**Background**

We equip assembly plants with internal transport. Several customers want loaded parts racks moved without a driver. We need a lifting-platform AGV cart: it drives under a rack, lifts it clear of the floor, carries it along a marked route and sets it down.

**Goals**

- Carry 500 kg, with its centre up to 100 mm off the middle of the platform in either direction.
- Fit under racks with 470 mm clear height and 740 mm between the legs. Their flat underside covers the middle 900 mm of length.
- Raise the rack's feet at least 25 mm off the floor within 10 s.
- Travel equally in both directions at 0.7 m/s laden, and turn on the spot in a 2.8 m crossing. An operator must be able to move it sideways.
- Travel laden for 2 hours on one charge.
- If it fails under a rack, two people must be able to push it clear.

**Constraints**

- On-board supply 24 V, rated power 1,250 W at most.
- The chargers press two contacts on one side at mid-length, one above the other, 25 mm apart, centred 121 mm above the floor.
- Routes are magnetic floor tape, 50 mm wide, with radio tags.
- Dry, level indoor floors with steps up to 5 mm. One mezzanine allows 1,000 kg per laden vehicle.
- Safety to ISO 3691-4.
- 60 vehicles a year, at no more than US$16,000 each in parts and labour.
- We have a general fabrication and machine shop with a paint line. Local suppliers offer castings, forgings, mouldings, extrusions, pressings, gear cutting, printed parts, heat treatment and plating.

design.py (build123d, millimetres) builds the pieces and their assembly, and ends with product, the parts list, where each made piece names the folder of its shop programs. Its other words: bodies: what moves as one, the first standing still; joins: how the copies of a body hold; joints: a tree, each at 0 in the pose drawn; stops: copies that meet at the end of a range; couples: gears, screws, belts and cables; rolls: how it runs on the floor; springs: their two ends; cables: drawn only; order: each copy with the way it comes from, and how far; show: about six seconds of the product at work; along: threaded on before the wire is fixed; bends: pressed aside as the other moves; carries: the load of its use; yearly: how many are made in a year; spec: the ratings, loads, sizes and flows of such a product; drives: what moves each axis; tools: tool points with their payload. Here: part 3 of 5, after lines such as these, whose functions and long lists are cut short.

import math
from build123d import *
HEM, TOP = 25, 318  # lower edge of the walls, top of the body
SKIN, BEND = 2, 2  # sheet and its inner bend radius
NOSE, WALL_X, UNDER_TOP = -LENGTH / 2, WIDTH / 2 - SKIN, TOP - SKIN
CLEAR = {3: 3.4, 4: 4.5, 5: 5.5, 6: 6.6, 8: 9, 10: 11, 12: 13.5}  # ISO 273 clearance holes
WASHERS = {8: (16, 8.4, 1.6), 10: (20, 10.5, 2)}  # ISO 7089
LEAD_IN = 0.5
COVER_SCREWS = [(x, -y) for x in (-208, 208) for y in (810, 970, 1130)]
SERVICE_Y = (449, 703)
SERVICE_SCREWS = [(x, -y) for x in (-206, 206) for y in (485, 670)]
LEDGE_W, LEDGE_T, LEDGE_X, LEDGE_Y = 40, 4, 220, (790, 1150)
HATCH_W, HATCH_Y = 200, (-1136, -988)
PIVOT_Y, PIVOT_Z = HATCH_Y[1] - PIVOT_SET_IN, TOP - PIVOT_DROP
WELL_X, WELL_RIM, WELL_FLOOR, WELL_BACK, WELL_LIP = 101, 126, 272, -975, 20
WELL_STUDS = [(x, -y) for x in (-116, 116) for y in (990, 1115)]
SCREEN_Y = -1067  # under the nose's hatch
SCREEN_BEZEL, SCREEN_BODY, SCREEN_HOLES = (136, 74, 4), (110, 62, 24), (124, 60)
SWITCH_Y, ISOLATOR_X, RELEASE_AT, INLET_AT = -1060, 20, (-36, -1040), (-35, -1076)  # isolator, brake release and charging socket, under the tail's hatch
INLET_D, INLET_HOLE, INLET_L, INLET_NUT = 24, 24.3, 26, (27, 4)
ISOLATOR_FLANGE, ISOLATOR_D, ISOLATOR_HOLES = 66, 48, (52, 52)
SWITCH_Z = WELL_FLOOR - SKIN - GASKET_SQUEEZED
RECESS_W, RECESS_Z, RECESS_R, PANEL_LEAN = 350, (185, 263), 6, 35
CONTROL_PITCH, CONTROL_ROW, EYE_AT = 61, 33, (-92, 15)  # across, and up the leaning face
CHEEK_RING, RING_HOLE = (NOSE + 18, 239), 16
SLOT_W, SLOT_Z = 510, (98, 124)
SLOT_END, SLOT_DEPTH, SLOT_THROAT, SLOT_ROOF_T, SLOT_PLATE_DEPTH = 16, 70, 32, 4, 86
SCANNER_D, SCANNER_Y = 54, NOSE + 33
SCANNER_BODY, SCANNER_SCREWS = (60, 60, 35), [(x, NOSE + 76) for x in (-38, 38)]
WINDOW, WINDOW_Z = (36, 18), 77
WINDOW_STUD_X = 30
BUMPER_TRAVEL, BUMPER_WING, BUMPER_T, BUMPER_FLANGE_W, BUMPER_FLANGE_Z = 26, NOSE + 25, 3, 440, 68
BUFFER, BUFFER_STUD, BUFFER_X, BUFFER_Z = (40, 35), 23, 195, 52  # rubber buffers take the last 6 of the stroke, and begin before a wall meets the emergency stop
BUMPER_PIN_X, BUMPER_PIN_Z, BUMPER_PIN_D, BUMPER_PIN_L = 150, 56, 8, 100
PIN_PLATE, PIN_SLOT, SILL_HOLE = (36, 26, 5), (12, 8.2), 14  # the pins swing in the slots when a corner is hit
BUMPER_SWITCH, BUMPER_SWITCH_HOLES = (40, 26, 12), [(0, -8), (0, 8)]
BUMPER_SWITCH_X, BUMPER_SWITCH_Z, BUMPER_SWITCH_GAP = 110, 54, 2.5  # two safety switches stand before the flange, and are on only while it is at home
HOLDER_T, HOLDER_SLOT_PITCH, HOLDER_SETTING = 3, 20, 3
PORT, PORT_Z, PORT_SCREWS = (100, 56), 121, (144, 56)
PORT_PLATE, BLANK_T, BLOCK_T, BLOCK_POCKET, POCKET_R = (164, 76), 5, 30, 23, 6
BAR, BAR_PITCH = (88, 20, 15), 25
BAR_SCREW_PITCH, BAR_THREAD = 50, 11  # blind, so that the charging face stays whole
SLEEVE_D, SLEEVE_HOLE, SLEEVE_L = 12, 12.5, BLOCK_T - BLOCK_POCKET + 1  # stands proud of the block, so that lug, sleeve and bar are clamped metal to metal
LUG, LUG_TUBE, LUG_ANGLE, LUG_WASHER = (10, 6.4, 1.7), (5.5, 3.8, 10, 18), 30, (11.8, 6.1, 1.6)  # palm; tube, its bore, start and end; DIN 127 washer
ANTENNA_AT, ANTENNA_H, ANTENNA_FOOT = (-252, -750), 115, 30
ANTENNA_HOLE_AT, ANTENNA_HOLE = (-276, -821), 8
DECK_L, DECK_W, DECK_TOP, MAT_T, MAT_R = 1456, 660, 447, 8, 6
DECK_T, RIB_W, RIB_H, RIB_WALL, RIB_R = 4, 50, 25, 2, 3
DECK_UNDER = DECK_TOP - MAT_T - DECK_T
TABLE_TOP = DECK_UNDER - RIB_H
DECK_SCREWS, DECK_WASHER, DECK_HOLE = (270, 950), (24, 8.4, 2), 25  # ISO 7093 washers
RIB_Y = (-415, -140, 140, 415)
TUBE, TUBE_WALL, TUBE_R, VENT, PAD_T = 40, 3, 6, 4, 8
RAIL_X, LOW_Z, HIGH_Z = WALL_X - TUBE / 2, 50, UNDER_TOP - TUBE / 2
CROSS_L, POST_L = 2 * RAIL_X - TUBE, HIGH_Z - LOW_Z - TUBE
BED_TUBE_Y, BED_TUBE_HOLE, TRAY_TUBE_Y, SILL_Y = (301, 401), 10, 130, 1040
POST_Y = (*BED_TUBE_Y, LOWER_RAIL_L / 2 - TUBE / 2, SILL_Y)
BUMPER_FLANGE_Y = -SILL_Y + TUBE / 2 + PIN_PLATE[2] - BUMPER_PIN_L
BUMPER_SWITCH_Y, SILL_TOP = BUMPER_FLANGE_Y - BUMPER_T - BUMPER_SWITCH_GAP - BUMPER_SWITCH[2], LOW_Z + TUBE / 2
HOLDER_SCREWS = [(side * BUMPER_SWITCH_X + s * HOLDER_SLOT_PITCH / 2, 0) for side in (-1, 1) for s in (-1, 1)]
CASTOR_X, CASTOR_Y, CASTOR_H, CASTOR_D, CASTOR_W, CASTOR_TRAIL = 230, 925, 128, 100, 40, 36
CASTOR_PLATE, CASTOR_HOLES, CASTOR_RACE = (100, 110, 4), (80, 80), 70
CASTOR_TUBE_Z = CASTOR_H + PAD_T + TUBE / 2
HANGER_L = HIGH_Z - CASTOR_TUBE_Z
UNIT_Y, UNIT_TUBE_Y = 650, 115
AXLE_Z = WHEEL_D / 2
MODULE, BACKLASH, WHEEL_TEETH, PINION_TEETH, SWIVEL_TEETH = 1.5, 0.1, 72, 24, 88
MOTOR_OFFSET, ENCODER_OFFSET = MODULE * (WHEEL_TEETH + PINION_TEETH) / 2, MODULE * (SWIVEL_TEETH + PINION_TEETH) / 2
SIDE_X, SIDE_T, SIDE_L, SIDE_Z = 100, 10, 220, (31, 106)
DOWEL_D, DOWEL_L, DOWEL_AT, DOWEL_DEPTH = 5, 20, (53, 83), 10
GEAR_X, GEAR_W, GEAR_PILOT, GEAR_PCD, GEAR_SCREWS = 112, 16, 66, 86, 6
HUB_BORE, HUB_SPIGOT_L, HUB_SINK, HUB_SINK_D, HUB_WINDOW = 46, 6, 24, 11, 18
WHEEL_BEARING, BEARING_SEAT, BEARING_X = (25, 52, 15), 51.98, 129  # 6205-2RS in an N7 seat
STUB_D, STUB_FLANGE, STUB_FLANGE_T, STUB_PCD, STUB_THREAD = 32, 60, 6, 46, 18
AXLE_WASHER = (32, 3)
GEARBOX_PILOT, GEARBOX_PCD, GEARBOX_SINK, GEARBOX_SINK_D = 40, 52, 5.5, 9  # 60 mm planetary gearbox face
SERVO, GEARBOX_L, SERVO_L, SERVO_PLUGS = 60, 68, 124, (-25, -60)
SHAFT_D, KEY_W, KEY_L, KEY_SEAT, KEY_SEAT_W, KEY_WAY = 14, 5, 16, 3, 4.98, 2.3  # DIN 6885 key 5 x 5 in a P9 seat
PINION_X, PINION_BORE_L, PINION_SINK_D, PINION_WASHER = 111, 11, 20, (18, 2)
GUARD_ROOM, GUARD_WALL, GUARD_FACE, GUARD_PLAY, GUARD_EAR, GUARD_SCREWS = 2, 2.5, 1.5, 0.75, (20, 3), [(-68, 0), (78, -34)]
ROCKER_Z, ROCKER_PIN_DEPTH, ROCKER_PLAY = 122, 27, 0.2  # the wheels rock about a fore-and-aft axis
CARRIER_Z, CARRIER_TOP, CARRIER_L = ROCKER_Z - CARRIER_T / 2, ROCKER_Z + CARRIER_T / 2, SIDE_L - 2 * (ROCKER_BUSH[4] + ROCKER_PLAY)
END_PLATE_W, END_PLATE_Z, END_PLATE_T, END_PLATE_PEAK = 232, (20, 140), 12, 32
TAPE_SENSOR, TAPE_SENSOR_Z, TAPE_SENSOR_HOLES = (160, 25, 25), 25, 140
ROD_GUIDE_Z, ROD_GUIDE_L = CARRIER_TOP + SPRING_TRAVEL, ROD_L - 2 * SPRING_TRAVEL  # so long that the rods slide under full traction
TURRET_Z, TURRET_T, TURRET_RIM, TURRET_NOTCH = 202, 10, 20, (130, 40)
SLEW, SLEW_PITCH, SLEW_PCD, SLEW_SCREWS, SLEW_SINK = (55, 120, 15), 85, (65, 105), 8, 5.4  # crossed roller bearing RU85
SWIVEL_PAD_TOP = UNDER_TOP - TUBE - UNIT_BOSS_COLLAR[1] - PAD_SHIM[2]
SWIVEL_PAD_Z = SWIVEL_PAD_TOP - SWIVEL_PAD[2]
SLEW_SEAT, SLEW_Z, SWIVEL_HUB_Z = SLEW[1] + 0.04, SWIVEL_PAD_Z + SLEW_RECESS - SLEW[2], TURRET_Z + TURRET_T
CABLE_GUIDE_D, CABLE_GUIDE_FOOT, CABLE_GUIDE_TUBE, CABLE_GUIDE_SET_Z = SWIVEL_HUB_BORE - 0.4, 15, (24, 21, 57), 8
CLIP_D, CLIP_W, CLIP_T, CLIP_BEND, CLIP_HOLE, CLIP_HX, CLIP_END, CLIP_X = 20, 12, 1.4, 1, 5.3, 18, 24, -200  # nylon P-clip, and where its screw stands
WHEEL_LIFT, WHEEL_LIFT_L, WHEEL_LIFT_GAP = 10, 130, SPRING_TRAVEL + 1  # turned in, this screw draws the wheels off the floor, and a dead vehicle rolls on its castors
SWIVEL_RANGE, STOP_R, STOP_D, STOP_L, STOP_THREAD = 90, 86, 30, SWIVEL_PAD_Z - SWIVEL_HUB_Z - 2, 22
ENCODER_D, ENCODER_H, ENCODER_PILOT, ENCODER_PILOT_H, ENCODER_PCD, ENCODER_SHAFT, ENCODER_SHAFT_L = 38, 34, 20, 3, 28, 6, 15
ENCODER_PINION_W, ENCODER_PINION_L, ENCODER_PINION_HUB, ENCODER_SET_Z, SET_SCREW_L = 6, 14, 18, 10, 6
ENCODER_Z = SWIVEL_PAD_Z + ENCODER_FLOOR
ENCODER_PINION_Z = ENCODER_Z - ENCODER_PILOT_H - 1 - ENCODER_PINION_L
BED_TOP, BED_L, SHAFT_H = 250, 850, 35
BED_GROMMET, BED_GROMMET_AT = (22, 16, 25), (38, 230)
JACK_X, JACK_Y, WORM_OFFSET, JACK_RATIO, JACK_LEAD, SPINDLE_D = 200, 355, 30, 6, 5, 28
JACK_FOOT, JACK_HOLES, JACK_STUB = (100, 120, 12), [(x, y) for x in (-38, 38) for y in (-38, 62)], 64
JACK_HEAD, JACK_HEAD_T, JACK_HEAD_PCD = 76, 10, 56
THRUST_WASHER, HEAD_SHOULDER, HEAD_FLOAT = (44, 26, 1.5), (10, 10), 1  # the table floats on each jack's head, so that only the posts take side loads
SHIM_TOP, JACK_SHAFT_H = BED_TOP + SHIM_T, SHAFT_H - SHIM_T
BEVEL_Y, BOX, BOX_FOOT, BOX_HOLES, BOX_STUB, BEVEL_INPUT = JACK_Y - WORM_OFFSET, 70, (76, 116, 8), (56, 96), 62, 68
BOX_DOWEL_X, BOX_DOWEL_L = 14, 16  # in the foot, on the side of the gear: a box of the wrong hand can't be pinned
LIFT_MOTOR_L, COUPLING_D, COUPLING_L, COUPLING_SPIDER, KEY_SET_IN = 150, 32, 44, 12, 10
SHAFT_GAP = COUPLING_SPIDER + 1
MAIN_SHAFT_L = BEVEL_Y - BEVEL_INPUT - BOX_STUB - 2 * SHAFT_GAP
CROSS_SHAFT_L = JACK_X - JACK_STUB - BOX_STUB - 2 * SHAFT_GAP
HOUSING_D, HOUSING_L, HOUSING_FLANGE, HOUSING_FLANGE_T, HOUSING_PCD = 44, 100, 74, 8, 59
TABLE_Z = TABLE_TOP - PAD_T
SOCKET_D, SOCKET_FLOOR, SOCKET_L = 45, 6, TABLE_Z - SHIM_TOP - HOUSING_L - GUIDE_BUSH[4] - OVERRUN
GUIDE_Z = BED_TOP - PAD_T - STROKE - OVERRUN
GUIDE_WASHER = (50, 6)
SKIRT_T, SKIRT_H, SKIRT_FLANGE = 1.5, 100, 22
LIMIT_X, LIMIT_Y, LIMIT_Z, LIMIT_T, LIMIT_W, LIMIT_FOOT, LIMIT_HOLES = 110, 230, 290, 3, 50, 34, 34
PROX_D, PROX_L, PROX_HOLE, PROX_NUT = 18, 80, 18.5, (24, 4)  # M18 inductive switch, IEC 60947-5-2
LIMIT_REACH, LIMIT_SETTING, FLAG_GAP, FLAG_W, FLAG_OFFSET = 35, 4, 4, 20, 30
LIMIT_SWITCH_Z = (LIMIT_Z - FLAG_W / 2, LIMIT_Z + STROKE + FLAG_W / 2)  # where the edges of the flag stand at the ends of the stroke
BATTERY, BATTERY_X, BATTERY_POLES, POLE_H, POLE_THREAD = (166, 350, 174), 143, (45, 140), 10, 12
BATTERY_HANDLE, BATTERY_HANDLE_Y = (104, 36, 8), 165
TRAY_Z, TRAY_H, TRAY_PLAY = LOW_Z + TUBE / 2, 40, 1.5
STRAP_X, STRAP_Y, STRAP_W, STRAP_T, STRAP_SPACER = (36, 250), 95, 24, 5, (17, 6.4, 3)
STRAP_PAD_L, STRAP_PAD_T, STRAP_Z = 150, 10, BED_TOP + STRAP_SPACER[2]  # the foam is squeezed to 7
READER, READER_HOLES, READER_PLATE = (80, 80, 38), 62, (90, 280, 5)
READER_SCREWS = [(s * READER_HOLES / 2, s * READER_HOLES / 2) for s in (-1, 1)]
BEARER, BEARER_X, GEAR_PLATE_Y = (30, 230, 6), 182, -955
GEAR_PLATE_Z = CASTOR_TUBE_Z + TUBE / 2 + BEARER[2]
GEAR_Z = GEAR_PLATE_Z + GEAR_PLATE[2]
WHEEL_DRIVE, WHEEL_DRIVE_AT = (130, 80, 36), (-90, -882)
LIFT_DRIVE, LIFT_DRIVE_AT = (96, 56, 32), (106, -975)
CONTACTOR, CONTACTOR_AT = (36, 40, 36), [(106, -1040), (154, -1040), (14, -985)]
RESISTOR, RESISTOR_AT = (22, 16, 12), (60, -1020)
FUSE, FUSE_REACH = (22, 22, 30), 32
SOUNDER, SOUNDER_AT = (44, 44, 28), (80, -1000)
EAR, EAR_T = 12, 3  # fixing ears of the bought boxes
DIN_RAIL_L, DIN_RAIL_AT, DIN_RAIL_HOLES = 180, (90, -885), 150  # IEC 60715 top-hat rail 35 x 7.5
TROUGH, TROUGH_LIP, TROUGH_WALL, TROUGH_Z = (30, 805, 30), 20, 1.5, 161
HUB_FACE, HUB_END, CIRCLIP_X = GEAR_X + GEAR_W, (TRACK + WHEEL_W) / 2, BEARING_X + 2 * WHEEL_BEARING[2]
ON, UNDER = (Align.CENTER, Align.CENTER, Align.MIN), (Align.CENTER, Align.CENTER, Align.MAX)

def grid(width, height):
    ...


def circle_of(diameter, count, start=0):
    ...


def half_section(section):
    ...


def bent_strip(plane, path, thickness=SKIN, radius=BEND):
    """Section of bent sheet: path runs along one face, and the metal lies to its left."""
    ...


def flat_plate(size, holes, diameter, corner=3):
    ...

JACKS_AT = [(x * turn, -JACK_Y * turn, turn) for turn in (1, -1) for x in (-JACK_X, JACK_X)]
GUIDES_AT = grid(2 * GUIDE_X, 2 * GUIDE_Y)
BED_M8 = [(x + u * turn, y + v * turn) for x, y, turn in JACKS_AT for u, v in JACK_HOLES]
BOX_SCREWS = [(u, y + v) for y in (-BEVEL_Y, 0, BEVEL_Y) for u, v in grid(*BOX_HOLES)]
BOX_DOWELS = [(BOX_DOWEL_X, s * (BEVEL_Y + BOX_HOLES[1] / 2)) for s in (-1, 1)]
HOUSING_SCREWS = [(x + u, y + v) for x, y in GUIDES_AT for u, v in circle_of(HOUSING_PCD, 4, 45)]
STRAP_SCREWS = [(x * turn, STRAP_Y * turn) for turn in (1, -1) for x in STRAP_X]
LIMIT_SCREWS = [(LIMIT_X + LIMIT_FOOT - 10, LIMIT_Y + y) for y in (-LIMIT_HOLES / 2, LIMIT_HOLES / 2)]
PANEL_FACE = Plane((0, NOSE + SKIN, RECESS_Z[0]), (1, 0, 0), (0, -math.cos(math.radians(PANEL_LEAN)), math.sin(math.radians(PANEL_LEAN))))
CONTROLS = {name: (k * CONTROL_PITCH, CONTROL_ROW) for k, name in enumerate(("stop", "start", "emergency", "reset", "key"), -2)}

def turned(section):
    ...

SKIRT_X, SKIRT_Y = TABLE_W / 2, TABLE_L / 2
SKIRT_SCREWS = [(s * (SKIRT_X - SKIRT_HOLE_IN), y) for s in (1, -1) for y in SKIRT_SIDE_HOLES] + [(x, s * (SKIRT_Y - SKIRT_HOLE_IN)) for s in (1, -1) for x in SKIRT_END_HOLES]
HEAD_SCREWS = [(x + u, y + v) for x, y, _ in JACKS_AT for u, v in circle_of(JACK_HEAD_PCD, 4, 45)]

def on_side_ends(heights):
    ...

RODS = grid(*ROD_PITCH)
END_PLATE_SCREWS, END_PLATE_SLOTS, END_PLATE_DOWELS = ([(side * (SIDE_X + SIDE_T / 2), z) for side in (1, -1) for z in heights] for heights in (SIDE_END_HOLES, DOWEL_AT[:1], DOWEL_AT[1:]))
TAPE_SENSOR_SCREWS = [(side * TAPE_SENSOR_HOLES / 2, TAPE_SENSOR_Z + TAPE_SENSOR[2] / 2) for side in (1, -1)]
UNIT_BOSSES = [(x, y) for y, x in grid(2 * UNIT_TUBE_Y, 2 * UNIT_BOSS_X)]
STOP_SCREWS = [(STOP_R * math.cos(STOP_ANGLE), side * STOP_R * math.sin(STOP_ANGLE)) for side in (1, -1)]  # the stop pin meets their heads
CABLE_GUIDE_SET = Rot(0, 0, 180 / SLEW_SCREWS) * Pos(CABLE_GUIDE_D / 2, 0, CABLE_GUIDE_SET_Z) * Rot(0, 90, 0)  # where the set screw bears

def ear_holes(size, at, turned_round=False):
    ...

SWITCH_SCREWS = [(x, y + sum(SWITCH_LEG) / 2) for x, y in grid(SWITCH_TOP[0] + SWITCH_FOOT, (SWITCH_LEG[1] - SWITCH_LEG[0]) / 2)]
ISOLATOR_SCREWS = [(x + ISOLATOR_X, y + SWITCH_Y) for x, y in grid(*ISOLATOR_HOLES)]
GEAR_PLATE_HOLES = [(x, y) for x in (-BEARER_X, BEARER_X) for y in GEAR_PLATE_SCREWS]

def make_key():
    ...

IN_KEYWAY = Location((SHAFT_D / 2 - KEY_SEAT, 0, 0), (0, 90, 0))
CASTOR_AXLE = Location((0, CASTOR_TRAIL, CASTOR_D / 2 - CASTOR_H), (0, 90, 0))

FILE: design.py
def make_encoder_shaft():
    with BuildPart() as shaft:
        with Locations((0, 0, -ENCODER_SHAFT_L)):
            Cylinder(ENCODER_SHAFT / 2, ENCODER_SHAFT_L + 9.9, align=ON)
            with Locations((ENCODER_SHAFT / 2, 0)):
                Box(1, ENCODER_SHAFT, 10, align=ON, mode=Mode.SUBTRACT)  # flat for the set screw
    return shaft.part


def make_tape_sensor():
    with BuildPart() as sensor:
        Box(TAPE_SENSOR[0], TAPE_SENSOR[2], TAPE_SENSOR[1], align=ON)
        with Locations((0, TAPE_SENSOR[2] / 2, TAPE_SENSOR[1] / 2)):
            Cylinder(6, 24, rotation=(90, 0, 0))  # M12 plug
        with GridLocations(TAPE_SENSOR_HOLES, 1, 2, 1):
            Hole(CLEAR[4] / 2)
    return sensor.part


# ---------------------------------------------------------------- bought: lift train
BEVEL_GEAR = (12, 22, 27)  # small and large radius of the mitre gears, and their backs from the middle


def mitre_gear():
    small, large, back = BEVEL_GEAR
    return half_section([(0, small + 0.1), (small, small + 0.1), (large, large + 0.1), (large, back), (0, back)])


def keyed_shaft(start, end, keys):
    with BuildPart(mode=Mode.PRIVATE) as shaft:
        revolve(half_section([(0, start), (SHAFT_D / 2 - 0.01, start, LEAD_IN), (SHAFT_D / 2 - 0.01, end, LEAD_IN), (0, end)]), Axis.Z)
        with Locations(*[Pos(0, 0, z) * IN_KEYWAY for z in keys]):
            add(make_key())
    return shaft.part


def gear_case():
    with BuildPart(mode=Mode.PRIVATE) as case:
        Box(BOX, BOX, BOX, align=ON)
        chamfer(case.edges().group_by(Axis.Z)[-1], 4)
        add(flat_plate(BOX_FOOT, grid(*BOX_HOLES), CLEAR[6], corner=6))
        with Locations((0, 0, SHAFT_H)):
            Box(*[2 * BEVEL_GEAR[2] + 0.2] * 3, mode=Mode.SUBTRACT)  # the gears' room
    return case.part


def make_lift_gearmotor():
    """Right-angle gearbox with a through shaft; the servo with its brake and encoder hangs under it."""
    with BuildPart() as motor:
        add(gear_case())
        with BuildSketch() as body:
            Rectangle(SERVO, SERVO)
            chamfer(body.vertices(), 6)
        extrude(amount=20 - LIFT_MOTOR_L)
        with Locations((0, SERVO / 4, 0)):
            Box(44, 24, LIFT_MOTOR_L - 6, align=UNDER)  # plugs for power with brake, and for the encoder
        with Locations((0, -8, 0)):
            Cylinder(20, LIFT_MOTOR_L, align=UNDER)
        with Locations(Location((0, 0, SHAFT_H), (90, 0, 0))):
            with Locations((0, 0, BOX / 2), (0, 0, -BOX / 2)):
                Cylinder(22, 6)  # bearing caps
            Cylinder(SHAFT_D / 2 + 0.04, 2 * BOX, mode=Mode.SUBTRACT)
    return motor.part


def make_through_shaft():
    with BuildPart() as shaft:
        add(keyed_shaft(-BOX_STUB, BOX_STUB, (KEY_SET_IN - BOX_STUB, BOX_STUB - KEY_SET_IN)))
        revolve(mitre_gear(), Axis.Z)
        with Locations((0, 0, -BEVEL_GEAR[2])):
            Cylinder(10, 4, align=ON)  # thrust collar
    return shaft.part


def make_bevel_box(hand):
    """Seen along the input shaft, the output's gear lies on the left (1) or on the right (-1)."""
    with BuildPart() as box:
        add(gear_case())
        with Locations((hand * BOX_DOWEL_X, -BOX_HOLES[1] / 2)):
            Hole(DOWEL_D / 2)
        with Locations(*[Location((0, 0, SHAFT_H), turn) for turn in ((0, 90, 0), (0, -90, 0), (-90, 0, 0))]):
            with Locations((0, 0, BOX / 2)):
                Cylinder(22, 6)  # bearing caps
            Cylinder(SHAFT_D / 2 + 0.04, BOX, align=ON, mode=Mode.SUBTRACT)
    return box.part


def make_bevel_input():
    with BuildPart() as shaft:
        add(keyed_shaft(BEVEL_GEAR[1], BEVEL_INPUT, (BEVEL_INPUT - KEY_SET_IN,)))
        revolve(mitre_gear(), Axis.Z)
    return shaft.part


JACK_H, JACK_GUARD = 76, 82
JACK_TOP = TABLE_Z - THRUST_WASHER[2] - SHIM_TOP


def make_jack_housing():
    with BuildPart() as jack:
        with Locations((0, 12)):
            add(flat_plate(JACK_FOOT, [(x, y - 12) for x, y in JACK_HOLES], CLEAR[8], corner=10))
        revolve(half_section([(0, -JACK_GUARD), (18, -JACK_GUARD, 1), (18, 2), (36, 2), (36, 56), (40, 56), (40, 64, 2), (24, 64), (24, JACK_H, 1), (0, JACK_H)]), Axis.Z)
        with Locations(Location((0, WORM_OFFSET, JACK_SHAFT_H), (0, 90, 0))):
            Cylinder(20, 76)
            Cylinder(SHAFT_D / 2 + 0.04, 2 * JACK_STUB, mode=Mode.SUBTRACT)
            Cylinder(15.05, 40.2, mode=Mode.SUBTRACT)
        with Locations((0, 0, 4 - JACK_GUARD)):
            Cylinder(SPINDLE_D / 2 + 0.05, JACK_GUARD + JACK_H, align=ON, mode=Mode.SUBTRACT)
    return jack.part


def make_jack_worm():
    with BuildPart() as worm:
        add(keyed_shaft(-JACK_STUB, JACK_STUB, (KEY_SET_IN - JACK_STUB, JACK_STUB - KEY_SET_IN)))
        Cylinder(15, 40)
    return worm.part


def make_jack_spindle():
    with BuildPart() as spindle:
        revolve(half_section([(0, 12 - JACK_GUARD), (SPINDLE_D / 2, 12 - JACK_GUARD, 2), (SPINDLE_D / 2, JACK_TOP - 26), (19, JACK_TOP - 26), (19, JACK_TOP - JACK_HEAD_T),
                              (JACK_HEAD / 2, JACK_TOP - JACK_HEAD_T), (JACK_HEAD / 2, JACK_TOP, 1), (0, JACK_TOP)]), Axis.Z)
        with PolarLocations(JACK_HEAD_PCD / 2, 4, 45):
            Hole(8 / 2)
    return spindle.part


def make_coupling():
    with BuildPart() as coupling:
        Cylinder(COUPLING_D / 2, COUPLING_L)
        chamfer(coupling.edges().filter_by(GeomType.CIRCLE), 1)
        with PolarLocations(COUPLING_D / 2, 6, 30):
            Cylinder(2.5, COUPLING_SPIDER, mode=Mode.SUBTRACT)  # the spider shows between the jaws
        Hole(SHAFT_D / 2)
        Box(SHAFT_D / 2 + KEY_WAY, KEY_W, COUPLING_L, align=(Align.MIN, Align.CENTER, Align.CENTER), mode=Mode.SUBTRACT)
        Cylinder(SHAFT_D / 2 + KEY_W, COUPLING_SPIDER)  # the spider lies between the shafts' ends
    return coupling.part


# ---------------------------------------------------------------- bought: controls and sensors (a panel's front lies at z = 0)
def make_emergency_stop_body():
    return turned([(0, -14), (11, -14), (11, 0), (14.5, 0), (14.5, 7, 1), (9.15, 7), (9.15, 1), (0, 1)])


def make_emergency_stop_head():
    with BuildPart() as head:
        with Locations((0, 0, 12)):
            Cylinder(20, 12, align=ON)
        fillet(head.edges().group_by(Axis.Z)[-1], 5)
        with Locations((0, 0, 6)):
            Cylinder(9, 7, align=ON)
        with BuildSketch(Plane.XY.offset(24)):
            for angle in (0, 120, 240):
                SlotArc(CenterArc((0, 0), 10, angle, 80), 2)  # twist to release
        extrude(amount=-0.5, mode=Mode.SUBTRACT)
    return head.part


def make_contact_blocks(count):
    with BuildPart() as blocks:
        with Locations((0, 0, -10)):
            Box(30, 30, 10, align=UNDER)
            Box(10 * count, 34, 32, align=UNDER)
            Hole(11, 4)
    return blocks.part


def make_key_switch_body():
    return turned([(0, -14), (11, -14), (11, 0), (14.5, 0), (14.5, 9, 1.5), (10.6, 9), (10.6, 2), (0, 2)])


def make_key_switch_knob():
    with BuildPart() as knob:
        with Locations((0, 0, 2)):
            Cylinder(10.5, 11, align=ON)
        with BuildSketch(Plane.XY.offset(13)):
            SlotOverall(20, 6, rotation=45)
        extrude(amount=8)
    return knob.part


def make_push_button_body():
    return turned([(0, -32), (7, -32), (7, -18), (9.5, -18), (9.5, 0), (11, 0), (11, 2.5, 1), (7.1, 2.5), (7.1, -2), (8.1, -2), (8.1, -3), (0, -3)])


def make_push_button_cap():
    return turned([(0, -3), (8, -3), (8, -2), (7, -2), (7, 3.5, 0.5), (0, 3.5)])


def make_release_switch():
    return turned([(0, -32), (7, -32), (7, -18), (9.5, -18), (9.5, 0), (11, 0), (11, 2.5, 1), (7, 2.5), (7, 3.5, 0.5), (0, 3.5)])


def make_charging_socket():
    r = INLET_D / 2
    with BuildPart() as socket:
        revolve(half_section([(0, -INLET_L), (r - 2, -INLET_L), (r - 2, -14), (r, -14), (r, 0), (r + 2, 0), (r + 2, 2), (r, 2), (r, 10, LEAD_IN), (r - 2, 10), (r - 2, 6), (0, 6)]), Axis.Z)
        with Locations((0, 0, 6)):
            with GridLocations(r - 2, 1, 2, 1):
                Hole(3.5 / 2, 14)  # plus and minus
            with GridLocations(1, r, 1, 2):
                Hole(1.5 / 2, 14)  # pilots, which the plug bridges
        with Locations((0, r - 2, 6)):
            Box(3, 3, 4, align=ON)  # keys the plug
    return socket.part


def make_remote_eye():
    return turned([(0, -18), (6, -18), (6, 0), (7, 0), (7, 5, 2), (0, 5)])


def make_proximity_switch():
    return turned([(0, -PROX_L), (PROX_D / 2, -PROX_L, 1), (PROX_D / 2, 0, 1), (0, 0)])


def make_bumper_switch():
    """It senses through the +X end of its top; its lead leaves the other end."""
    with BuildPart() as switch:
        with BuildSketch():
            RectangleRounded(*BUMPER_SWITCH[:2], 2)
        extrude(amount=BUMPER_SWITCH[2])
        with Locations((-BUMPER_SWITCH[0] / 2, 0, BUMPER_SWITCH[2] / 2)):
            Cylinder(4, 2 * PLUG_H, rotation=(0, 90, 0))  # M8 plug
        with Locations(*[Location((x, y, 0), (180, 0, 0)) for x, y in BUMPER_SWITCH_HOLES]):
            Hole(3 / 2, BUMPER_SWITCH[2] - 4)
    return switch.part


def make_scanner():
    with BuildPart() as scanner:
        with BuildSketch():
            RectangleRounded(*SCANNER_BODY[:2], 8)
        extrude(amount=SCANNER_BODY[2])
        Cylinder(SCANNER_D / 2, SLOT_ROOF_T + SLOT_Z[1] - SLOT_Z[0] - 1, align=UNDER)  # optics
        with Locations((0, SCANNER_SCREWS[0][1] - SCANNER_Y - 5)):
            add(flat_plate((92, 26, EAR_T), [(x, 5) for x, _ in SCANNER_SCREWS], CLEAR[4]))
        with Locations((0, SCANNER_BODY[1] / 2, 14)):
            Cylinder(6, 20, rotation=(90, 0, 0))  # M12 plug
    return scanner.part


def make_infrared_link():
    with BuildPart() as link:
        add(flat_plate((2 * WINDOW_STUD_X + EAR, WINDOW[1] + 4, EAR_T), [(-WINDOW_STUD_X, 0), (WINDOW_STUD_X, 0)], CLEAR[4]))
        Box(WINDOW[0] + 4, WINDOW[1] + 4, 24, align=ON)
        with BuildSketch():
            RectangleRounded(WINDOW[0] - 0.6, WINDOW[1] - 0.6, 1)
        extrude(amount=-SKIN)
    return link.part


def make_antenna():
    r = ANTENNA_FOOT / 2
    return turned([(0, 0), (r, 0), (r, 7, 2), (6, 11), (4, 16), (2.5, 42), (1, 44), (1, 56), (3.5, 56, 1), (3.5, 74, 1), (1, 74), (1, ANTENNA_H - 8), (1.8, ANTENNA_H - 8), (1.8, ANTENNA_H, 0.6), (0, ANTENNA_H)])


def make_touch_screen():
    with BuildPart() as screen:
        add(flat_plate(SCREEN_BEZEL, grid(*SCREEN_HOLES), CLEAR[3]))
        Box(*SCREEN_BODY, align=UNDER)
        with Locations((0, 0, SCREEN_BEZEL[2])):
            Box(96, 54, 1, mode=Mode.SUBTRACT)
    return screen.part

def make_isolator():
    with BuildPart() as isolator:
        add(flat_plate((ISOLATOR_FLANGE, ISOLATOR_FLANGE, SCREEN_BEZEL[2]), grid(*ISOLATOR_HOLES), CLEAR[3], corner=6))
        Cylinder(ISOLATOR_D / 2, SCREEN_BODY[2], align=UNDER)
        Cylinder(16, 12, align=ON)
        Box(44, 10, 26, align=ON)
    return isolator.part


# ---------------------------------------------------------------- bought: supply and drives
POLES = [(BATTERY_POLES[0], side * BATTERY_POLES[1]) for side in (-1, 1)]


def make_battery():
    with BuildPart() as battery:
        with BuildSketch():
            RectangleRounded(*BATTERY[:2], 6)
        extrude(amount=BATTERY[2])
        fillet(battery.edges().group_by(Axis.Z)[0], 3)
        with Locations(*[(x, y, BATTERY[2]) for x, y in POLES]):
            Cylinder(10, POLE_H, align=ON)  # M6 poles, without their boots
            with Locations((0, 0, POLE_H)):
                Hole(6 / 2, POLE_THREAD)
        span, height, thick = BATTERY_HANDLE
        for y in (-BATTERY_HANDLE_Y, BATTERY_HANDLE_Y):  # a carrying handle at each end
            with BuildSketch(Plane.XZ.offset(y)):
                with Locations((0, BATTERY[2])):
                    RectangleRounded(span, 2 * height, 2 * thick)
                    RectangleRounded(span - 2 * thick, 2 * (height - thick), thick, mode=Mode.SUBTRACT)
            extrude(amount=thick / 2, both=True)
    return battery.part


def eared_box(size, plugs=(), fins=0):
    """A cased unit with two fixing ears and its plugs on top."""
    with BuildPart() as box:
        add(flat_plate((size[0] + 2 * EAR, min(size[1], 30), EAR_T), ear_holes(size, (0, 0)), CLEAR[4]))
        Box(*size, align=ON)
        if fins:
            with Locations((0, 0, size[2])):
                with GridLocations(size[0] / fins, 1, fins - 1, 1):
                    Box(4, size[1] / 2, 10, mode=Mode.SUBTRACT)
        if plugs:
            with Locations(*[(x, y, size[2]) for x, y in plugs]):
                Box(12, 12, 2 * PLUG_H)
    return box.part


PLUG_H = 6
WHEEL_DRIVE_PORTS = [-50 + 18 * k for k in range(6)]  # two motors, two encoders and two tape sensors
WHEEL_DRIVE_PLUGS = [(x, -30) for x in (-40, 40, 10, -22, -6)]  # power, bus, safety, and both encoders' tracks looped through
LIFT_DRIVE_PLUGS = [(x, 21) for x in (-38, -19, 0, 19, 38)]  # power, bus, safety, encoder, motor
CONTACTOR_PLUGS = [(-10, 10), (10, 10), (0, -12)]  # two poles, and one plug for coil and mirror contact


def make_wheel_drive():
    with BuildPart() as drive:
        add(eared_box(WHEEL_DRIVE, WHEEL_DRIVE_PLUGS, fins=12))
        with Locations(*[(x, WHEEL_DRIVE[1] / 2, WHEEL_DRIVE[2] / 2) for x in WHEEL_DRIVE_PORTS]):
            Box(14, 2 * PLUG_H, 12)
    return drive.part


def make_lift_drive():
    return eared_box(LIFT_DRIVE, LIFT_DRIVE_PLUGS, fins=9)


def make_contactor():
    return eared_box(CONTACTOR, CONTACTOR_PLUGS)


def make_precharge_resistor():
    return eared_box(RESISTOR)


def make_main_fuse():
    """Its bar is bolted on the battery's plus pole."""
    with BuildPart() as fuse:
        with Locations((0, -FUSE_REACH / 2)):
            add(flat_plate((FUSE[0] - 4, FUSE_REACH + FUSE[1] - 4, EAR_T), [(0, FUSE_REACH / 2)], CLEAR[6]))
        with Locations((0, -FUSE_REACH)):
            Box(*FUSE, align=ON)
    return fuse.part


def make_cable_trough():
    width, length, height = TROUGH
    with BuildPart() as trough:
        extrude(bent_strip(Plane.XZ, [(-width, TROUGH_LIP), (-width, 0), (0, 0), (0, height)], TROUGH_WALL, 0.5), amount=length / 2, both=True)
    return trough.part


def make_sounder():
    with BuildPart() as sounder:
        add(eared_box(SOUNDER))
        with Locations((0, 0, SOUNDER[2])):
            CounterSinkHole(5, 16, 10, 120)
    return sounder.part


def make_tag_reader():
    return flat_plate(READER, READER_SCREWS, CLEAR[5], corner=8)


def make_din_rail():
    with BuildPart() as rail:
        extrude(bent_strip(Plane.YZ, [(-17.5, 6.5), (-13.5, 6.5), (-13.5, 0), (13.5, 0), (13.5, 6.5), (17.5, 6.5)], 1, 0.8), amount=DIN_RAIL_L / 2, both=True)
        with GridLocations(DIN_RAIL_HOLES, 1, 2, 1):
            Hole(CLEAR[4] / 2)
    return rail.part


RAIL_UNIT_L, RAIL_UNIT_H, SAFETY_H = 84, 48, 84  # their terminals lie on the shoulders; the safety units have their encoder sockets on top


def make_rail_unit(width, height):
    """A module for the top-hat rail, with a clip that hooks under both lips."""
    with BuildPart() as unit:
        with Locations((0, 0, 3)):
            Box(width, RAIL_UNIT_L, RAIL_UNIT_H - 3, align=ON)
            Box(width, 45, height - 3, align=ON)
        Box(width, 31, 7.5, align=ON, mode=Mode.SUBTRACT)
        with Locations((0, 0, 6.5)):
            Box(width, 35, 1, align=ON, mode=Mode.SUBTRACT)
    return unit.part


# ---------------------------------------------------------------- where each copy stands
HERE, DOWN, HALF_TURN = Location(), Rot(180, 0, 0), Rot(0, 0, 180)
TO_X, FROM_X, TO_Y, FROM_Y = Rot(0, 90, 0), Rot(0, -90, 0), Rot(-90, 0, 0), Rot(90, 0, 0)  # where a piece's +z points
LENGTHWISE = Rot(0, 0, 90)
ENDS = [HERE, HALF_TURN]
SIDEWAYS = Plane((0, 0, 0), (0, 1, 0), (1, 0, 0)).location  # a flat piece stands along the vehicle and faces +x
AXLE = Pos(0, 0, AXLE_Z) * SIDEWAYS
HALF_TOOTH = Rot(0, 0, 180 / PINION_TEETH)


def both(*places):
    return [end * place for end in ENDS for place in places]


def at(points, z, turn=HERE):
    return [Pos(x, y, z) * turn for x, y, *_ in points]


def unit(*places):
    return both(*[Pos(0, -UNIT_Y, 0) * place for place in places])


def wheel(*places):
    return unit(*both(*[AXLE * place for place in places]))


def panel(*names, depth=0, turn=HERE):
    return both(*[PANEL_FACE.location * Pos(*CONTROLS.get(name, EYE_AT), depth) * turn for name in names])


SIDES = (-1, 1)
UPRIGHT = {-1: FROM_X, 1: TO_X}  # posts, with their vents inboard
PORT_RIGHT, PORT_LEFT = Pos(WALL_X, 0, PORT_Z) * SIDEWAYS, HALF_TURN * Pos(WALL_X, 0, PORT_Z) * SIDEWAYS
CASTORS = at(grid(2 * CASTOR_X, 2 * CASTOR_Y), CASTOR_H)
JACKS = both(*[Pos(x, -JACK_Y, SHIM_TOP) for x in (-JACK_X, JACK_X)])
SHAFT_Z = BED_TOP + SHAFT_H
ALONG_MAIN = Plane((0, 0, SHAFT_Z), (0, 0, 1), (0, -1, 0)).location  # shafts, with their keys up
ALONG_CROSS = Plane((0, -BEVEL_Y, SHAFT_Z), (0, 0, 1), (1, 0, 0)).location
MAIN_MIDDLE, CROSS_MIDDLE = BOX_STUB + SHAFT_GAP + MAIN_SHAFT_L / 2, BOX_STUB + SHAFT_GAP + CROSS_SHAFT_L / 2
ENCODER = Pos(ENCODER_OFFSET, 0, 0)
END_PLATE = Pos(0, -SIDE_L / 2, 0) * FROM_Y
SILL_FRONT, SILL_BACK = -SILL_Y - TUBE / 2, -SILL_Y + TUBE / 2
BUMPER_PINS = (-BUMPER_PIN_X, BUMPER_PIN_X)
BUMPER_SWITCHES = both(*[Pos(s * BUMPER_SWITCH_X, BUMPER_SWITCH_Y, BUMPER_SWITCH_Z) * TO_Y * turn for s, turn in zip(SIDES, ENDS[::-1])])
LIMITS = [Pos(LIMIT_X, LIMIT_Y, z) for z in LIMIT_SWITCH_Z]
RIB_Z = TABLE_TOP + RIB_H / 2
BATTERY_Z = TRAY_Z + SKIN
PLUS_POLE = Pos(-BATTERY_X - BATTERY_POLES[0], BATTERY_POLES[1], BATTERY_Z + BATTERY[2] + POLE_H)
WELL_SCREWS = [Pos(x, SCREEN_Y + y, WELL_FLOOR) for x, y in grid(*SCREEN_HOLES)] + [HALF_TURN * place for place in at(ISOLATOR_SCREWS, SWITCH_Z)]
RELEASE, INLET = (HALF_TURN * Pos(*place, SWITCH_Z) for place in (RELEASE_AT, INLET_AT))
SLEEVES = [PORT_RIGHT * Pos(0, s * BAR_PITCH / 2, -BLOCK_POCKET) * Rot(0, 0, LUG_ANGLE) * DOWN for s in SIDES]
CLIP = Pos(CLIP_X, -UNIT_TUBE_Y, UNDER_TOP - TUBE) * DOWN
WHEEL_LIFT_SEAT = SWIVEL_HUB_Z + CABLE_GUIDE_FOOT
BRIGHT_MARKS, BLACK_MARKS = (both(Pos(s * DECK_SCREWS[0] / 2, -DECK_SCREWS[1] / 2, DECK_UNDER)) for s in (1, -1))
ON_RAIL = lambda x: Pos(x, DIN_RAIL_AT[1], GEAR_Z)

PLACES = {
    "Upper rail": [Pos(s * RAIL_X, 0, HIGH_Z) * LENGTHWISE for s in SIDES],
    "Lower rail": [Pos(s * RAIL_X, 0, LOW_Z) * LENGTHWISE for s in SIDES],
    "Post": both(*[Pos(s * RAIL_X, -y, (LOW_Z + HIGH_Z) / 2) * UPRIGHT[s] for y in POST_Y for s in SIDES]),
    "Hanger": both(*[Pos(s * RAIL_X, -CASTOR_Y, CASTOR_TUBE_Z - TUBE / 2 + HANGER_L / 2) * UPRIGHT[s] for s in SIDES]),
    "Cross tube": both(Pos(0, -TRAY_TUBE_Y, LOW_Z), Pos(0, -CASTOR_Y, CASTOR_TUBE_Z)),
    "Unit tube": unit(*[Pos(0, s * UNIT_TUBE_Y, HIGH_Z) for s in SIDES]),
    "Unit boss": unit(*at(UNIT_BOSSES, UNDER_TOP - TUBE)),
    "Bed tube": both(*[Pos(0, -y, BED_TOP - PAD_T - TUBE / 2) for y in BED_TUBE_Y]),
    "Sill": both(Pos(0, -SILL_Y, LOW_Z)),
    "Pin plate": both(*[Pos(x, y, BUMPER_PIN_Z) * turn for y, turn in ((SILL_FRONT, FROM_Y), (SILL_BACK, TO_Y)) for x in BUMPER_PINS]),
    "Castor pad": CASTORS,
    "Lift bed": [Pos(0, 0, BED_TOP - PAD_T)],
    "Battery tray": both(Pos(BATTERY_X, 0, TRAY_Z)),
    "Reader plate": [Pos(0, 0, TRAY_Z)],
    "Bearer": both(*[Pos(s * BEARER_X, GEAR_PLATE_Y, GEAR_PLATE_Z - BEARER[2]) for s in SIDES]),
    "Shell": ENDS,
    "Top plate": [Pos(0, 0, UNDER_TOP)],
    "Ledge": both(Pos(LEDGE_X, -sum(LEDGE_Y) / 2, UNDER_TOP - LEDGE_T), Pos(-LEDGE_X, -sum(LEDGE_Y) / 2, UNDER_TOP) * Rot(0, 180, 0)),
    "Coaming": both(Pos(0, 0, TOP)),
    "Panel": ENDS,
    "Cheek": both(Pos(-RECESS_W / 2 - SKIN, 0, 0) * SIDEWAYS, Pos(RECESS_W / 2, 0, 0) * SIDEWAYS),
    "Slot floor": both(Pos(0, 0, SLOT_Z[0] - SKIN)),
    "Slot roof": both(Pos(0, 0, SLOT_Z[1])),
    "Slot wall": both(Pos(0, 0, sum(SLOT_Z) / 2), Pos(0, 0, sum(SLOT_Z) / 2) * Rot(0, 180, 0)),
    "Service cover nut": both(*at(SERVICE_SCREWS, UNDER_TOP, DOWN)),
    "Service cover": both(Pos(0, -sum(SERVICE_Y) / 2, TOP)),
    "Service cover screw": both(*at(SERVICE_SCREWS, TOP + SKIN)),
    "Nose cover": ENDS,
    "Nose cover screw": both(*at(COVER_SCREWS, TOP)),
    "Hatch": ENDS,
    "Hatch nut": both(*[Pos(s * (HATCH_W / 2 - SKIN), PIVOT_Y, PIVOT_Z) * UPRIGHT[-s] for s in SIDES]),
    "Hatch pivot": both(*[Pos(s * HATCH_W / 2, PIVOT_Y, PIVOT_Z) * UPRIGHT[s] for s in SIDES]),
    "Screen well": [HERE],
    "Isolator well": [HALF_TURN],
    "Well stud": both(*at(WELL_STUDS, TOP, DOWN)),
    "Well nut": both(*at(WELL_STUDS, UNDER_TOP - SKIN, DOWN)),
    "Touch screen": [Pos(0, SCREEN_Y, WELL_FLOOR)],
    "Switch bracket": [HALF_TURN],
    "Switch bracket screw": [HALF_TURN * place for place in at(SWITCH_SCREWS, GEAR_Z + SKIN)],
    "Switch gasket": [HALF_TURN * Pos(0, SWITCH_Y, SWITCH_Z)],
    "Isolator": [HALF_TURN * Pos(ISOLATOR_X, SWITCH_Y, SWITCH_Z)],
    "Release switch": [RELEASE],
    "Release switch nut": [RELEASE * Pos(0, 0, -SKIN) * DOWN],
    "Charging socket": [INLET],
    "Charging socket nut": [INLET * Pos(0, 0, -SKIN) * DOWN],
    "Well clinch nut": [place * Pos(0, 0, -SKIN) * DOWN for place in WELL_SCREWS],
    "Well screw": [place * Pos(0, 0, SCREEN_BEZEL[2]) for place in WELL_SCREWS],
    "Bumper strip": ENDS,
    "Bumper plate": ENDS,
    "Bumper nut": both(*[Pos(x, BUMPER_FLANGE_Y - BUMPER_T, BUMPER_PIN_Z) * FROM_Y for x in BUMPER_PINS]),
    "Buffer": both(*[Pos(s * BUFFER_X, BUMPER_FLANGE_Y, BUFFER_Z) * TO_Y for s in SIDES]),
    "Buffer nut": both(*[Pos(s * BUFFER_X, BUMPER_FLANGE_Y - BUMPER_T, BUFFER_Z) * FROM_Y for s in SIDES]),
    "Bumper pin": both(*[Pos(x, BUMPER_FLANGE_Y, BUMPER_PIN_Z) * TO_Y for x in BUMPER_PINS]),
    "Bumper spring": both(*[Pos(x, BUMPER_FLANGE_Y, BUMPER_PIN_Z) * TO_Y for x in BUMPER_PINS]),
    "Spring seat": both(*[Pos(x, SILL_FRONT - PIN_PLATE[2], BUMPER_PIN_Z) * FROM_Y for x in BUMPER_PINS]),
    "Switch holder": both(*[Pos(s * BUMPER_SWITCH_X, 0, 0) for s in SIDES]),
    "Switch holder screw": both(*[Pos(0, -SILL_Y, 0) * place for place in at(HOLDER_SCREWS, SILL_TOP + HOLDER_T)]),
    "Bumper switch": BUMPER_SWITCHES,
    "Bumper switch screw": [place * screw for place in BUMPER_SWITCHES for screw in at(BUMPER_SWITCH_HOLES, -HOLDER_T, DOWN)],
    "Blank plate": [PORT_LEFT * Pos(0, 0, -BLANK_T)],
    "Contact block": [PORT_RIGHT],
    "Contact bar": [PORT_RIGHT * Pos(0, s * BAR_PITCH / 2, -BLOCK_POCKET) * DOWN for s in SIDES],
    "Contact bar screw": [PORT_RIGHT * place for place in at(grid(BAR_SCREW_PITCH, BAR_PITCH), -BLOCK_T, DOWN)],
    "Contact sleeve": SLEEVES,
    "Charging lug": [place * Pos(0, 0, SLEEVE_L) for place in SLEEVES],
    "Lug washer": [place * Pos(0, 0, SLEEVE_L + LUG[2]) for place in SLEEVES],
    "Lug screw": [place * Pos(0, 0, SLEEVE_L + LUG[2] + LUG_WASHER[2]) for place in SLEEVES],
    "Blank plate screw": [PORT_LEFT * place for place in at(grid(*PORT_SCREWS), SKIN)],
    "Contact block screw": [PORT_RIGHT * place for place in at(grid(*PORT_SCREWS), SKIN)],
    "Emergency stop body": panel("emergency"),
    "Emergency stop head": panel("emergency"),
    "Emergency stop nut": panel("emergency", depth=-SKIN, turn=DOWN),
    "Emergency stop contacts": panel("emergency"),
    "Key switch body": panel("key"),
    "Key switch knob": panel("key"),
    "Key switch nut": panel("key", depth=-SKIN, turn=DOWN),
    "Key switch contacts": panel("key"),
    "Stop button body": panel("stop"),
    "Stop button cap": panel("stop"),
    "Stop button nut": panel("stop", depth=-SKIN, turn=DOWN),
    "Push button body": panel("start", "reset"),
    "Push button cap": panel("start", "reset"),
    "Push button nut": panel("start", "reset", depth=-SKIN, turn=DOWN),
    "Remote eye": panel("eye"),
    "Remote eye nut": panel("eye", depth=-SKIN, turn=DOWN),
    "Cheek ring": both(*[Pos(s * RECESS_W / 2, *CHEEK_RING) * UPRIGHT[s] for s in SIDES]),
    "Scanner": both(Pos(0, SCANNER_Y, SLOT_Z[1] + SLOT_ROOF_T)),
    "Scanner screw": both(*at(SCANNER_SCREWS, SLOT_Z[1] + SLOT_ROOF_T + EAR_T)),
    "Infrared link": both(Pos(0, NOSE + SKIN, WINDOW_Z) * TO_Y),
    "Link stud": both(*[Pos(s * WINDOW_STUD_X, NOSE, WINDOW_Z) * TO_Y for s in SIDES]),
    "Link nut": both(*[Pos(s * WINDOW_STUD_X, NOSE + SKIN + EAR_T, WINDOW_Z) * TO_Y for s in SIDES]),
    "Antenna": [Pos(*ANTENNA_AT, TOP)],
    "Antenna grommet": [Pos(*ANTENNA_HOLE_AT, UNDER_TOP)],
    "Castor plate": CASTORS,
    "Castor fork": CASTORS,
    "Castor wheel": [place * CASTOR_AXLE for place in CASTORS],
    "Castor screw": [place * screw for place in CASTORS for screw in at(grid(*CASTOR_HOLES), -CASTOR_PLATE[2], DOWN)],
    "Swivel pad": unit(Pos(0, 0, SWIVEL_PAD_Z)),
    "Pad shim": unit(*at(UNIT_BOSSES, SWIVEL_PAD_TOP)),
    "Pad screw": unit(*at(UNIT_BOSSES, SWIVEL_PAD_Z, DOWN)),
    "Stop screw": unit(*at(STOP_SCREWS, SWIVEL_PAD_Z, DOWN)),
    "Cable clip": unit(CLIP * Pos(-CLIP_HX, 0, 0)),
    "Cable clip screw": unit(CLIP * Pos(0, 0, 2 * CLIP_T + 0.2)),
    "Slewing outer ring": unit(Pos(0, 0, SLEW_Z)),
    "Slewing inner ring": unit(Pos(0, 0, SLEW_Z)),
    "Slewing ring screw": unit(*at(circle_of(SLEW_PCD[1], SLEW_SCREWS, 180 / SLEW_SCREWS), SLEW_Z + SLEW_SINK, DOWN)),
    "Swivel hub": unit(Pos(0, 0, SWIVEL_HUB_Z)),
    "Cable guide": unit(Pos(0, 0, SWIVEL_HUB_Z)),
    "Cable guide set screw": unit(Pos(0, 0, SWIVEL_HUB_Z) * CABLE_GUIDE_SET * Pos(0, 0, 2 * SET_SCREW_L)),
    "Wheel lift washer": unit(Pos(0, 0, WHEEL_LIFT_SEAT)),
    "Wheel lift screw": unit(Pos(0, 0, WHEEL_LIFT_SEAT + WASHERS[10][2] + WHEEL_LIFT_GAP)),
    "Turret plate": unit(Pos(0, 0, TURRET_Z)),
    "Turret screw": unit(*at(circle_of(SLEW_PCD[0], SLEW_SCREWS), TURRET_Z, DOWN)),
    "Stop pin": unit(Pos(-STOP_R, 0, SWIVEL_HUB_Z)),
    "Stop pin screw": unit(Pos(-STOP_R, 0, TURRET_Z) * DOWN),
    "Swivel encoder": unit(ENCODER * Pos(0, 0, ENCODER_Z)),
    "Swivel encoder shaft": unit(ENCODER * Pos(0, 0, ENCODER_Z) * HALF_TOOTH),
    "Encoder screw": unit(*[ENCODER * place for place in at(circle_of(ENCODER_PCD, 3), SWIVEL_PAD_Z, DOWN)]),
    "Encoder pinion": unit(ENCODER * Pos(0, 0, ENCODER_PINION_Z) * HALF_TOOTH),
    "Encoder pinion set screw": unit(ENCODER * HALF_TOOTH * Pos(ENCODER_SHAFT / 2 - 0.5 + SET_SCREW_L, 0, ENCODER_PINION_Z + ENCODER_SET_Z) * TO_X),
    "Rod guide": unit(*at(RODS, ROD_GUIDE_Z)),
    "Guide rod": unit(*at(RODS, CARRIER_TOP)),
    "Unit spring": unit(*at(RODS, CARRIER_TOP)),
    "Carrier plate": unit(Pos(0, 0, CARRIER_Z)),
    "Rocker pin": unit(*both(Pos(0, ROCKER_PIN_DEPTH - CARRIER_L / 2, ROCKER_Z) * FROM_Y)),
    "Rocker bush": unit(*both(END_PLATE * Pos(0, ROCKER_Z, 0) * DOWN)),
    "Dowel": wheel(*[Pos(0, 0, SIDE_X + SIDE_T) * place * Pos(0, 0, -DOWEL_DEPTH) for place in on_side_ends(DOWEL_AT)]),
    "End plate": unit(*both(END_PLATE)),
    "End plate screw": unit(*both(*[END_PLATE * place for place in at(END_PLATE_SCREWS, END_PLATE_T)])),
    "Tape sensor": unit(*both(END_PLATE * Pos(0, TAPE_SENSOR_SCREWS[0][1], END_PLATE_T))),
    "Tape sensor screw": unit(*both(*[END_PLATE * place for place in at(TAPE_SENSOR_SCREWS, END_PLATE_T + TAPE_SENSOR[1])])),
    "Side plate": wheel(Pos(0, 0, SIDE_X + SIDE_T)),
    "Stub axle": wheel(HERE),
    "Stub axle screw": wheel(*at(circle_of(STUB_PCD, 4, 45), SIDE_X - STUB_FLANGE_T, DOWN)),
    "Wheel gearmotor": wheel(Pos(MOTOR_OFFSET, 0, SIDE_X)),
    "Wheel gearmotor shaft": wheel(Pos(MOTOR_OFFSET, 0, SIDE_X) * HALF_TOOTH),
    "Gearmotor screw": wheel(*[Pos(MOTOR_OFFSET, 0) * place for place in at(circle_of(GEARBOX_PCD, 4, 45), SIDE_X + SIDE_T - GEARBOX_SINK)]),
    "Wheel pinion": wheel(Pos(MOTOR_OFFSET, 0, PINION_X) * HALF_TOOTH),
    "Pinion washer": wheel(Pos(MOTOR_OFFSET, 0, PINION_X + PINION_BORE_L)),
    "Pinion screw": wheel(Pos(MOTOR_OFFSET, 0, PINION_X + PINION_BORE_L + PINION_WASHER[1])),
    "Gear guard": wheel(Pos(0, 0, SIDE_X + SIDE_T)),
    "Gear guard screw": wheel(*at(GUARD_SCREWS, SIDE_X + SIDE_T + GUARD_EAR[1])),
    "Wheel hub": wheel(HERE),
    "Tyre": wheel(Pos(0, 0, HUB_END)),
    "Wheel gear": wheel(Pos(0, 0, GEAR_X)),
    "Wheel gear screw": wheel(*at(circle_of(GEAR_PCD, GEAR_SCREWS), HUB_END - HUB_SINK)),
    "Wheel bearing inner ring": wheel(Pos(0, 0, BEARING_X), Pos(0, 0, BEARING_X + WHEEL_BEARING[2])),
    "Wheel bearing outer ring": wheel(Pos(0, 0, BEARING_X), Pos(0, 0, BEARING_X + WHEEL_BEARING[2])),
    "Circlip": wheel(Pos(0, 0, CIRCLIP_X)),
    "Axle washer": wheel(Pos(0, 0, CIRCLIP_X)),
    "Axle screw": wheel(Pos(0, 0, CIRCLIP_X + AXLE_WASHER[1])),
    "Lift gearmotor": [Pos(0, 0, BED_TOP)],
    "Lift gearmotor shaft": [ALONG_MAIN],
    "Main shaft": both(ALONG_MAIN * Pos(0, 0, MAIN_MIDDLE)),
    "Main coupling": both(*[ALONG_MAIN * Pos(0, 0, MAIN_MIDDLE + s * (MAIN_SHAFT_L + SHAFT_GAP) / 2) for s in SIDES]),
    "Main key": both(*[ALONG_MAIN * Pos(0, 0, MAIN_MIDDLE + s * (MAIN_SHAFT_L / 2 - KEY_SET_IN)) * IN_KEYWAY for s in SIDES]),
    "Bevel box": [Pos(0, -BEVEL_Y, BED_TOP)],
    "Bevel input": [ALONG_MAIN * Pos(0, 0, BEVEL_Y) * DOWN],
    "Bevel output": [ALONG_CROSS],
    "Reverse bevel box": [HALF_TURN * Pos(0, -BEVEL_Y, BED_TOP)],  # of the other hand, so that all four jacks rise together
    "Reverse bevel input": [HALF_TURN * ALONG_MAIN * Pos(0, 0, BEVEL_Y) * DOWN],
    "Reverse bevel output": [HALF_TURN * ALONG_CROSS * DOWN],
    "Box dowel": at(BOX_DOWELS, BED_TOP - BOX_DOWEL_L / 2),
    "Gearbox screw": at(BOX_SCREWS, BED_TOP + BOX_FOOT[2]),
    "Cross shaft": both(*[ALONG_CROSS * Pos(0, 0, side * CROSS_MIDDLE) for side in SIDES]),
    "Cross coupling": both(*[ALONG_CROSS * Pos(0, 0, side * (CROSS_MIDDLE + s * (CROSS_SHAFT_L + SHAFT_GAP) / 2)) for side in SIDES for s in SIDES]),
    "Cross key": both(*[ALONG_CROSS * Pos(0, 0, side * (CROSS_MIDDLE + s * (CROSS_SHAFT_L / 2 - KEY_SET_IN))) * IN_KEYWAY for side in SIDES for s in SIDES]),
    "Jack housing": JACKS,
    "Jack worm": both(*[ALONG_CROSS * Pos(0, 0, side * JACK_X) for side in SIDES]),
    "Jack spindle": JACKS,
    "Jack shim": at(BED_M8, BED_TOP),
    "Jack foot screw": at(BED_M8, SHIM_TOP + JACK_FOOT[2]),
    "Thrust washer": at(JACKS_AT, SHIM_TOP + JACK_TOP),
    "Jack head screw": at(HEAD_SCREWS, SHIM_TOP + JACK_TOP),
    "Guide shim": at(HOUSING_SCREWS, BED_TOP),
    "Guide housing": at(GUIDES_AT, SHIM_TOP),
    "Guide bush": at(GUIDES_AT, SHIM_TOP + HOUSING_L),
    "Guide housing screw": at(HOUSING_SCREWS, SHIM_TOP + HOUSING_FLANGE_T),
    "Guide post": at(GUIDES_AT, GUIDE_Z),
    "Post socket": at(GUIDES_AT, TABLE_Z - SOCKET_L),
    "Stop washer": at(GUIDES_AT, GUIDE_Z, DOWN),
    "Guide post screw": at(GUIDES_AT, TABLE_TOP) + at(GUIDES_AT, GUIDE_Z - GUIDE_WASHER[1], DOWN),
    "Limit bracket": [Pos(LIMIT_X, LIMIT_Y, BED_TOP)],
    "Limit bracket screw": at(LIMIT_SCREWS, BED_TOP + LIMIT_T),
    "Limit switch": [place * Pos(LIMIT_REACH, 0, 0) * TO_X for place in LIMITS],
    "Limit switch nut": [place * FROM_X for place in LIMITS] + [place * Pos(LIMIT_T, 0, 0) * TO_X for place in LIMITS],
    "Limit flag": [Pos(LIMIT_X + LIMIT_REACH + FLAG_GAP, LIMIT_Y, LIMIT_Z) * SIDEWAYS],
    "Bed grommet": [Pos(*BED_GROMMET_AT, BED_TOP - PAD_T)],
    "Lift table": [Pos(0, 0, TABLE_Z)],
    "Skirt side": both(Pos(SKIRT_X, 0, TABLE_Z) * Rot(0, 0, -90)),
    "Skirt end": both(Pos(0, SKIRT_Y, TABLE_Z)),

    "Skirt screw": at(SKIRT_SCREWS, TABLE_Z - SKIRT_T, DOWN),
    "Deck plate": [Pos(0, 0, DECK_UNDER)],
    "Deck mat": [Pos(0, 0, DECK_TOP - MAT_T)],
    "Deck side": both(Pos((DECK_W - RIB_W) / 2, 0, RIB_Z) * Rot(0, 0, -90)),
    "Deck end": both(Pos(0, (DECK_L - RIB_W) / 2, RIB_Z)),
    "Deck rib": [Pos(0, y, RIB_Z) for y in RIB_Y],
    "Deck boss": at(grid(*DECK_SCREWS), TABLE_TOP),
    "Bright deck washer": BRIGHT_MARKS,
    "Black deck washer": BLACK_MARKS,
    "Bright deck screw": [place * Pos(0, 0, DECK_WASHER[2]) for place in BRIGHT_MARKS],
    "Black deck screw": [place * Pos(0, 0, DECK_WASHER[2]) for place in BLACK_MARKS],
    "Battery": both(Pos(BATTERY_X, 0, BATTERY_Z)),
    "Battery strap": both(Pos(sum(STRAP_X) / 2, STRAP_Y, STRAP_Z)),
    "Strap pad": both(Pos(BATTERY_X, STRAP_Y, STRAP_Z - STRAP_PAD_T)),
    "Strap spacer": at(STRAP_SCREWS, BED_TOP),
    "Strap screw": at(STRAP_SCREWS, STRAP_Z + STRAP_T),
    "Main fuse": [PLUS_POLE],
    "Fuse screw": [PLUS_POLE * Pos(0, 0, EAR_T)],
    "Cable trough": both(*[Pos(s * CROSS_L / 2, -TROUGH[1] / 2 - 1, TROUGH_Z) * turn for s, turn in zip(SIDES, ENDS[::-1])]),
    "Tag reader": [Pos(0, 0, TRAY_Z - READER[2])],
    "Tag reader screw": at(READER_SCREWS, TRAY_Z - READER[2], DOWN),
    "Electrical plate": both(Pos(0, 0, GEAR_PLATE_Z)),
    "Electrical plate screw": both(*at(GEAR_PLATE_HOLES, GEAR_Z)),
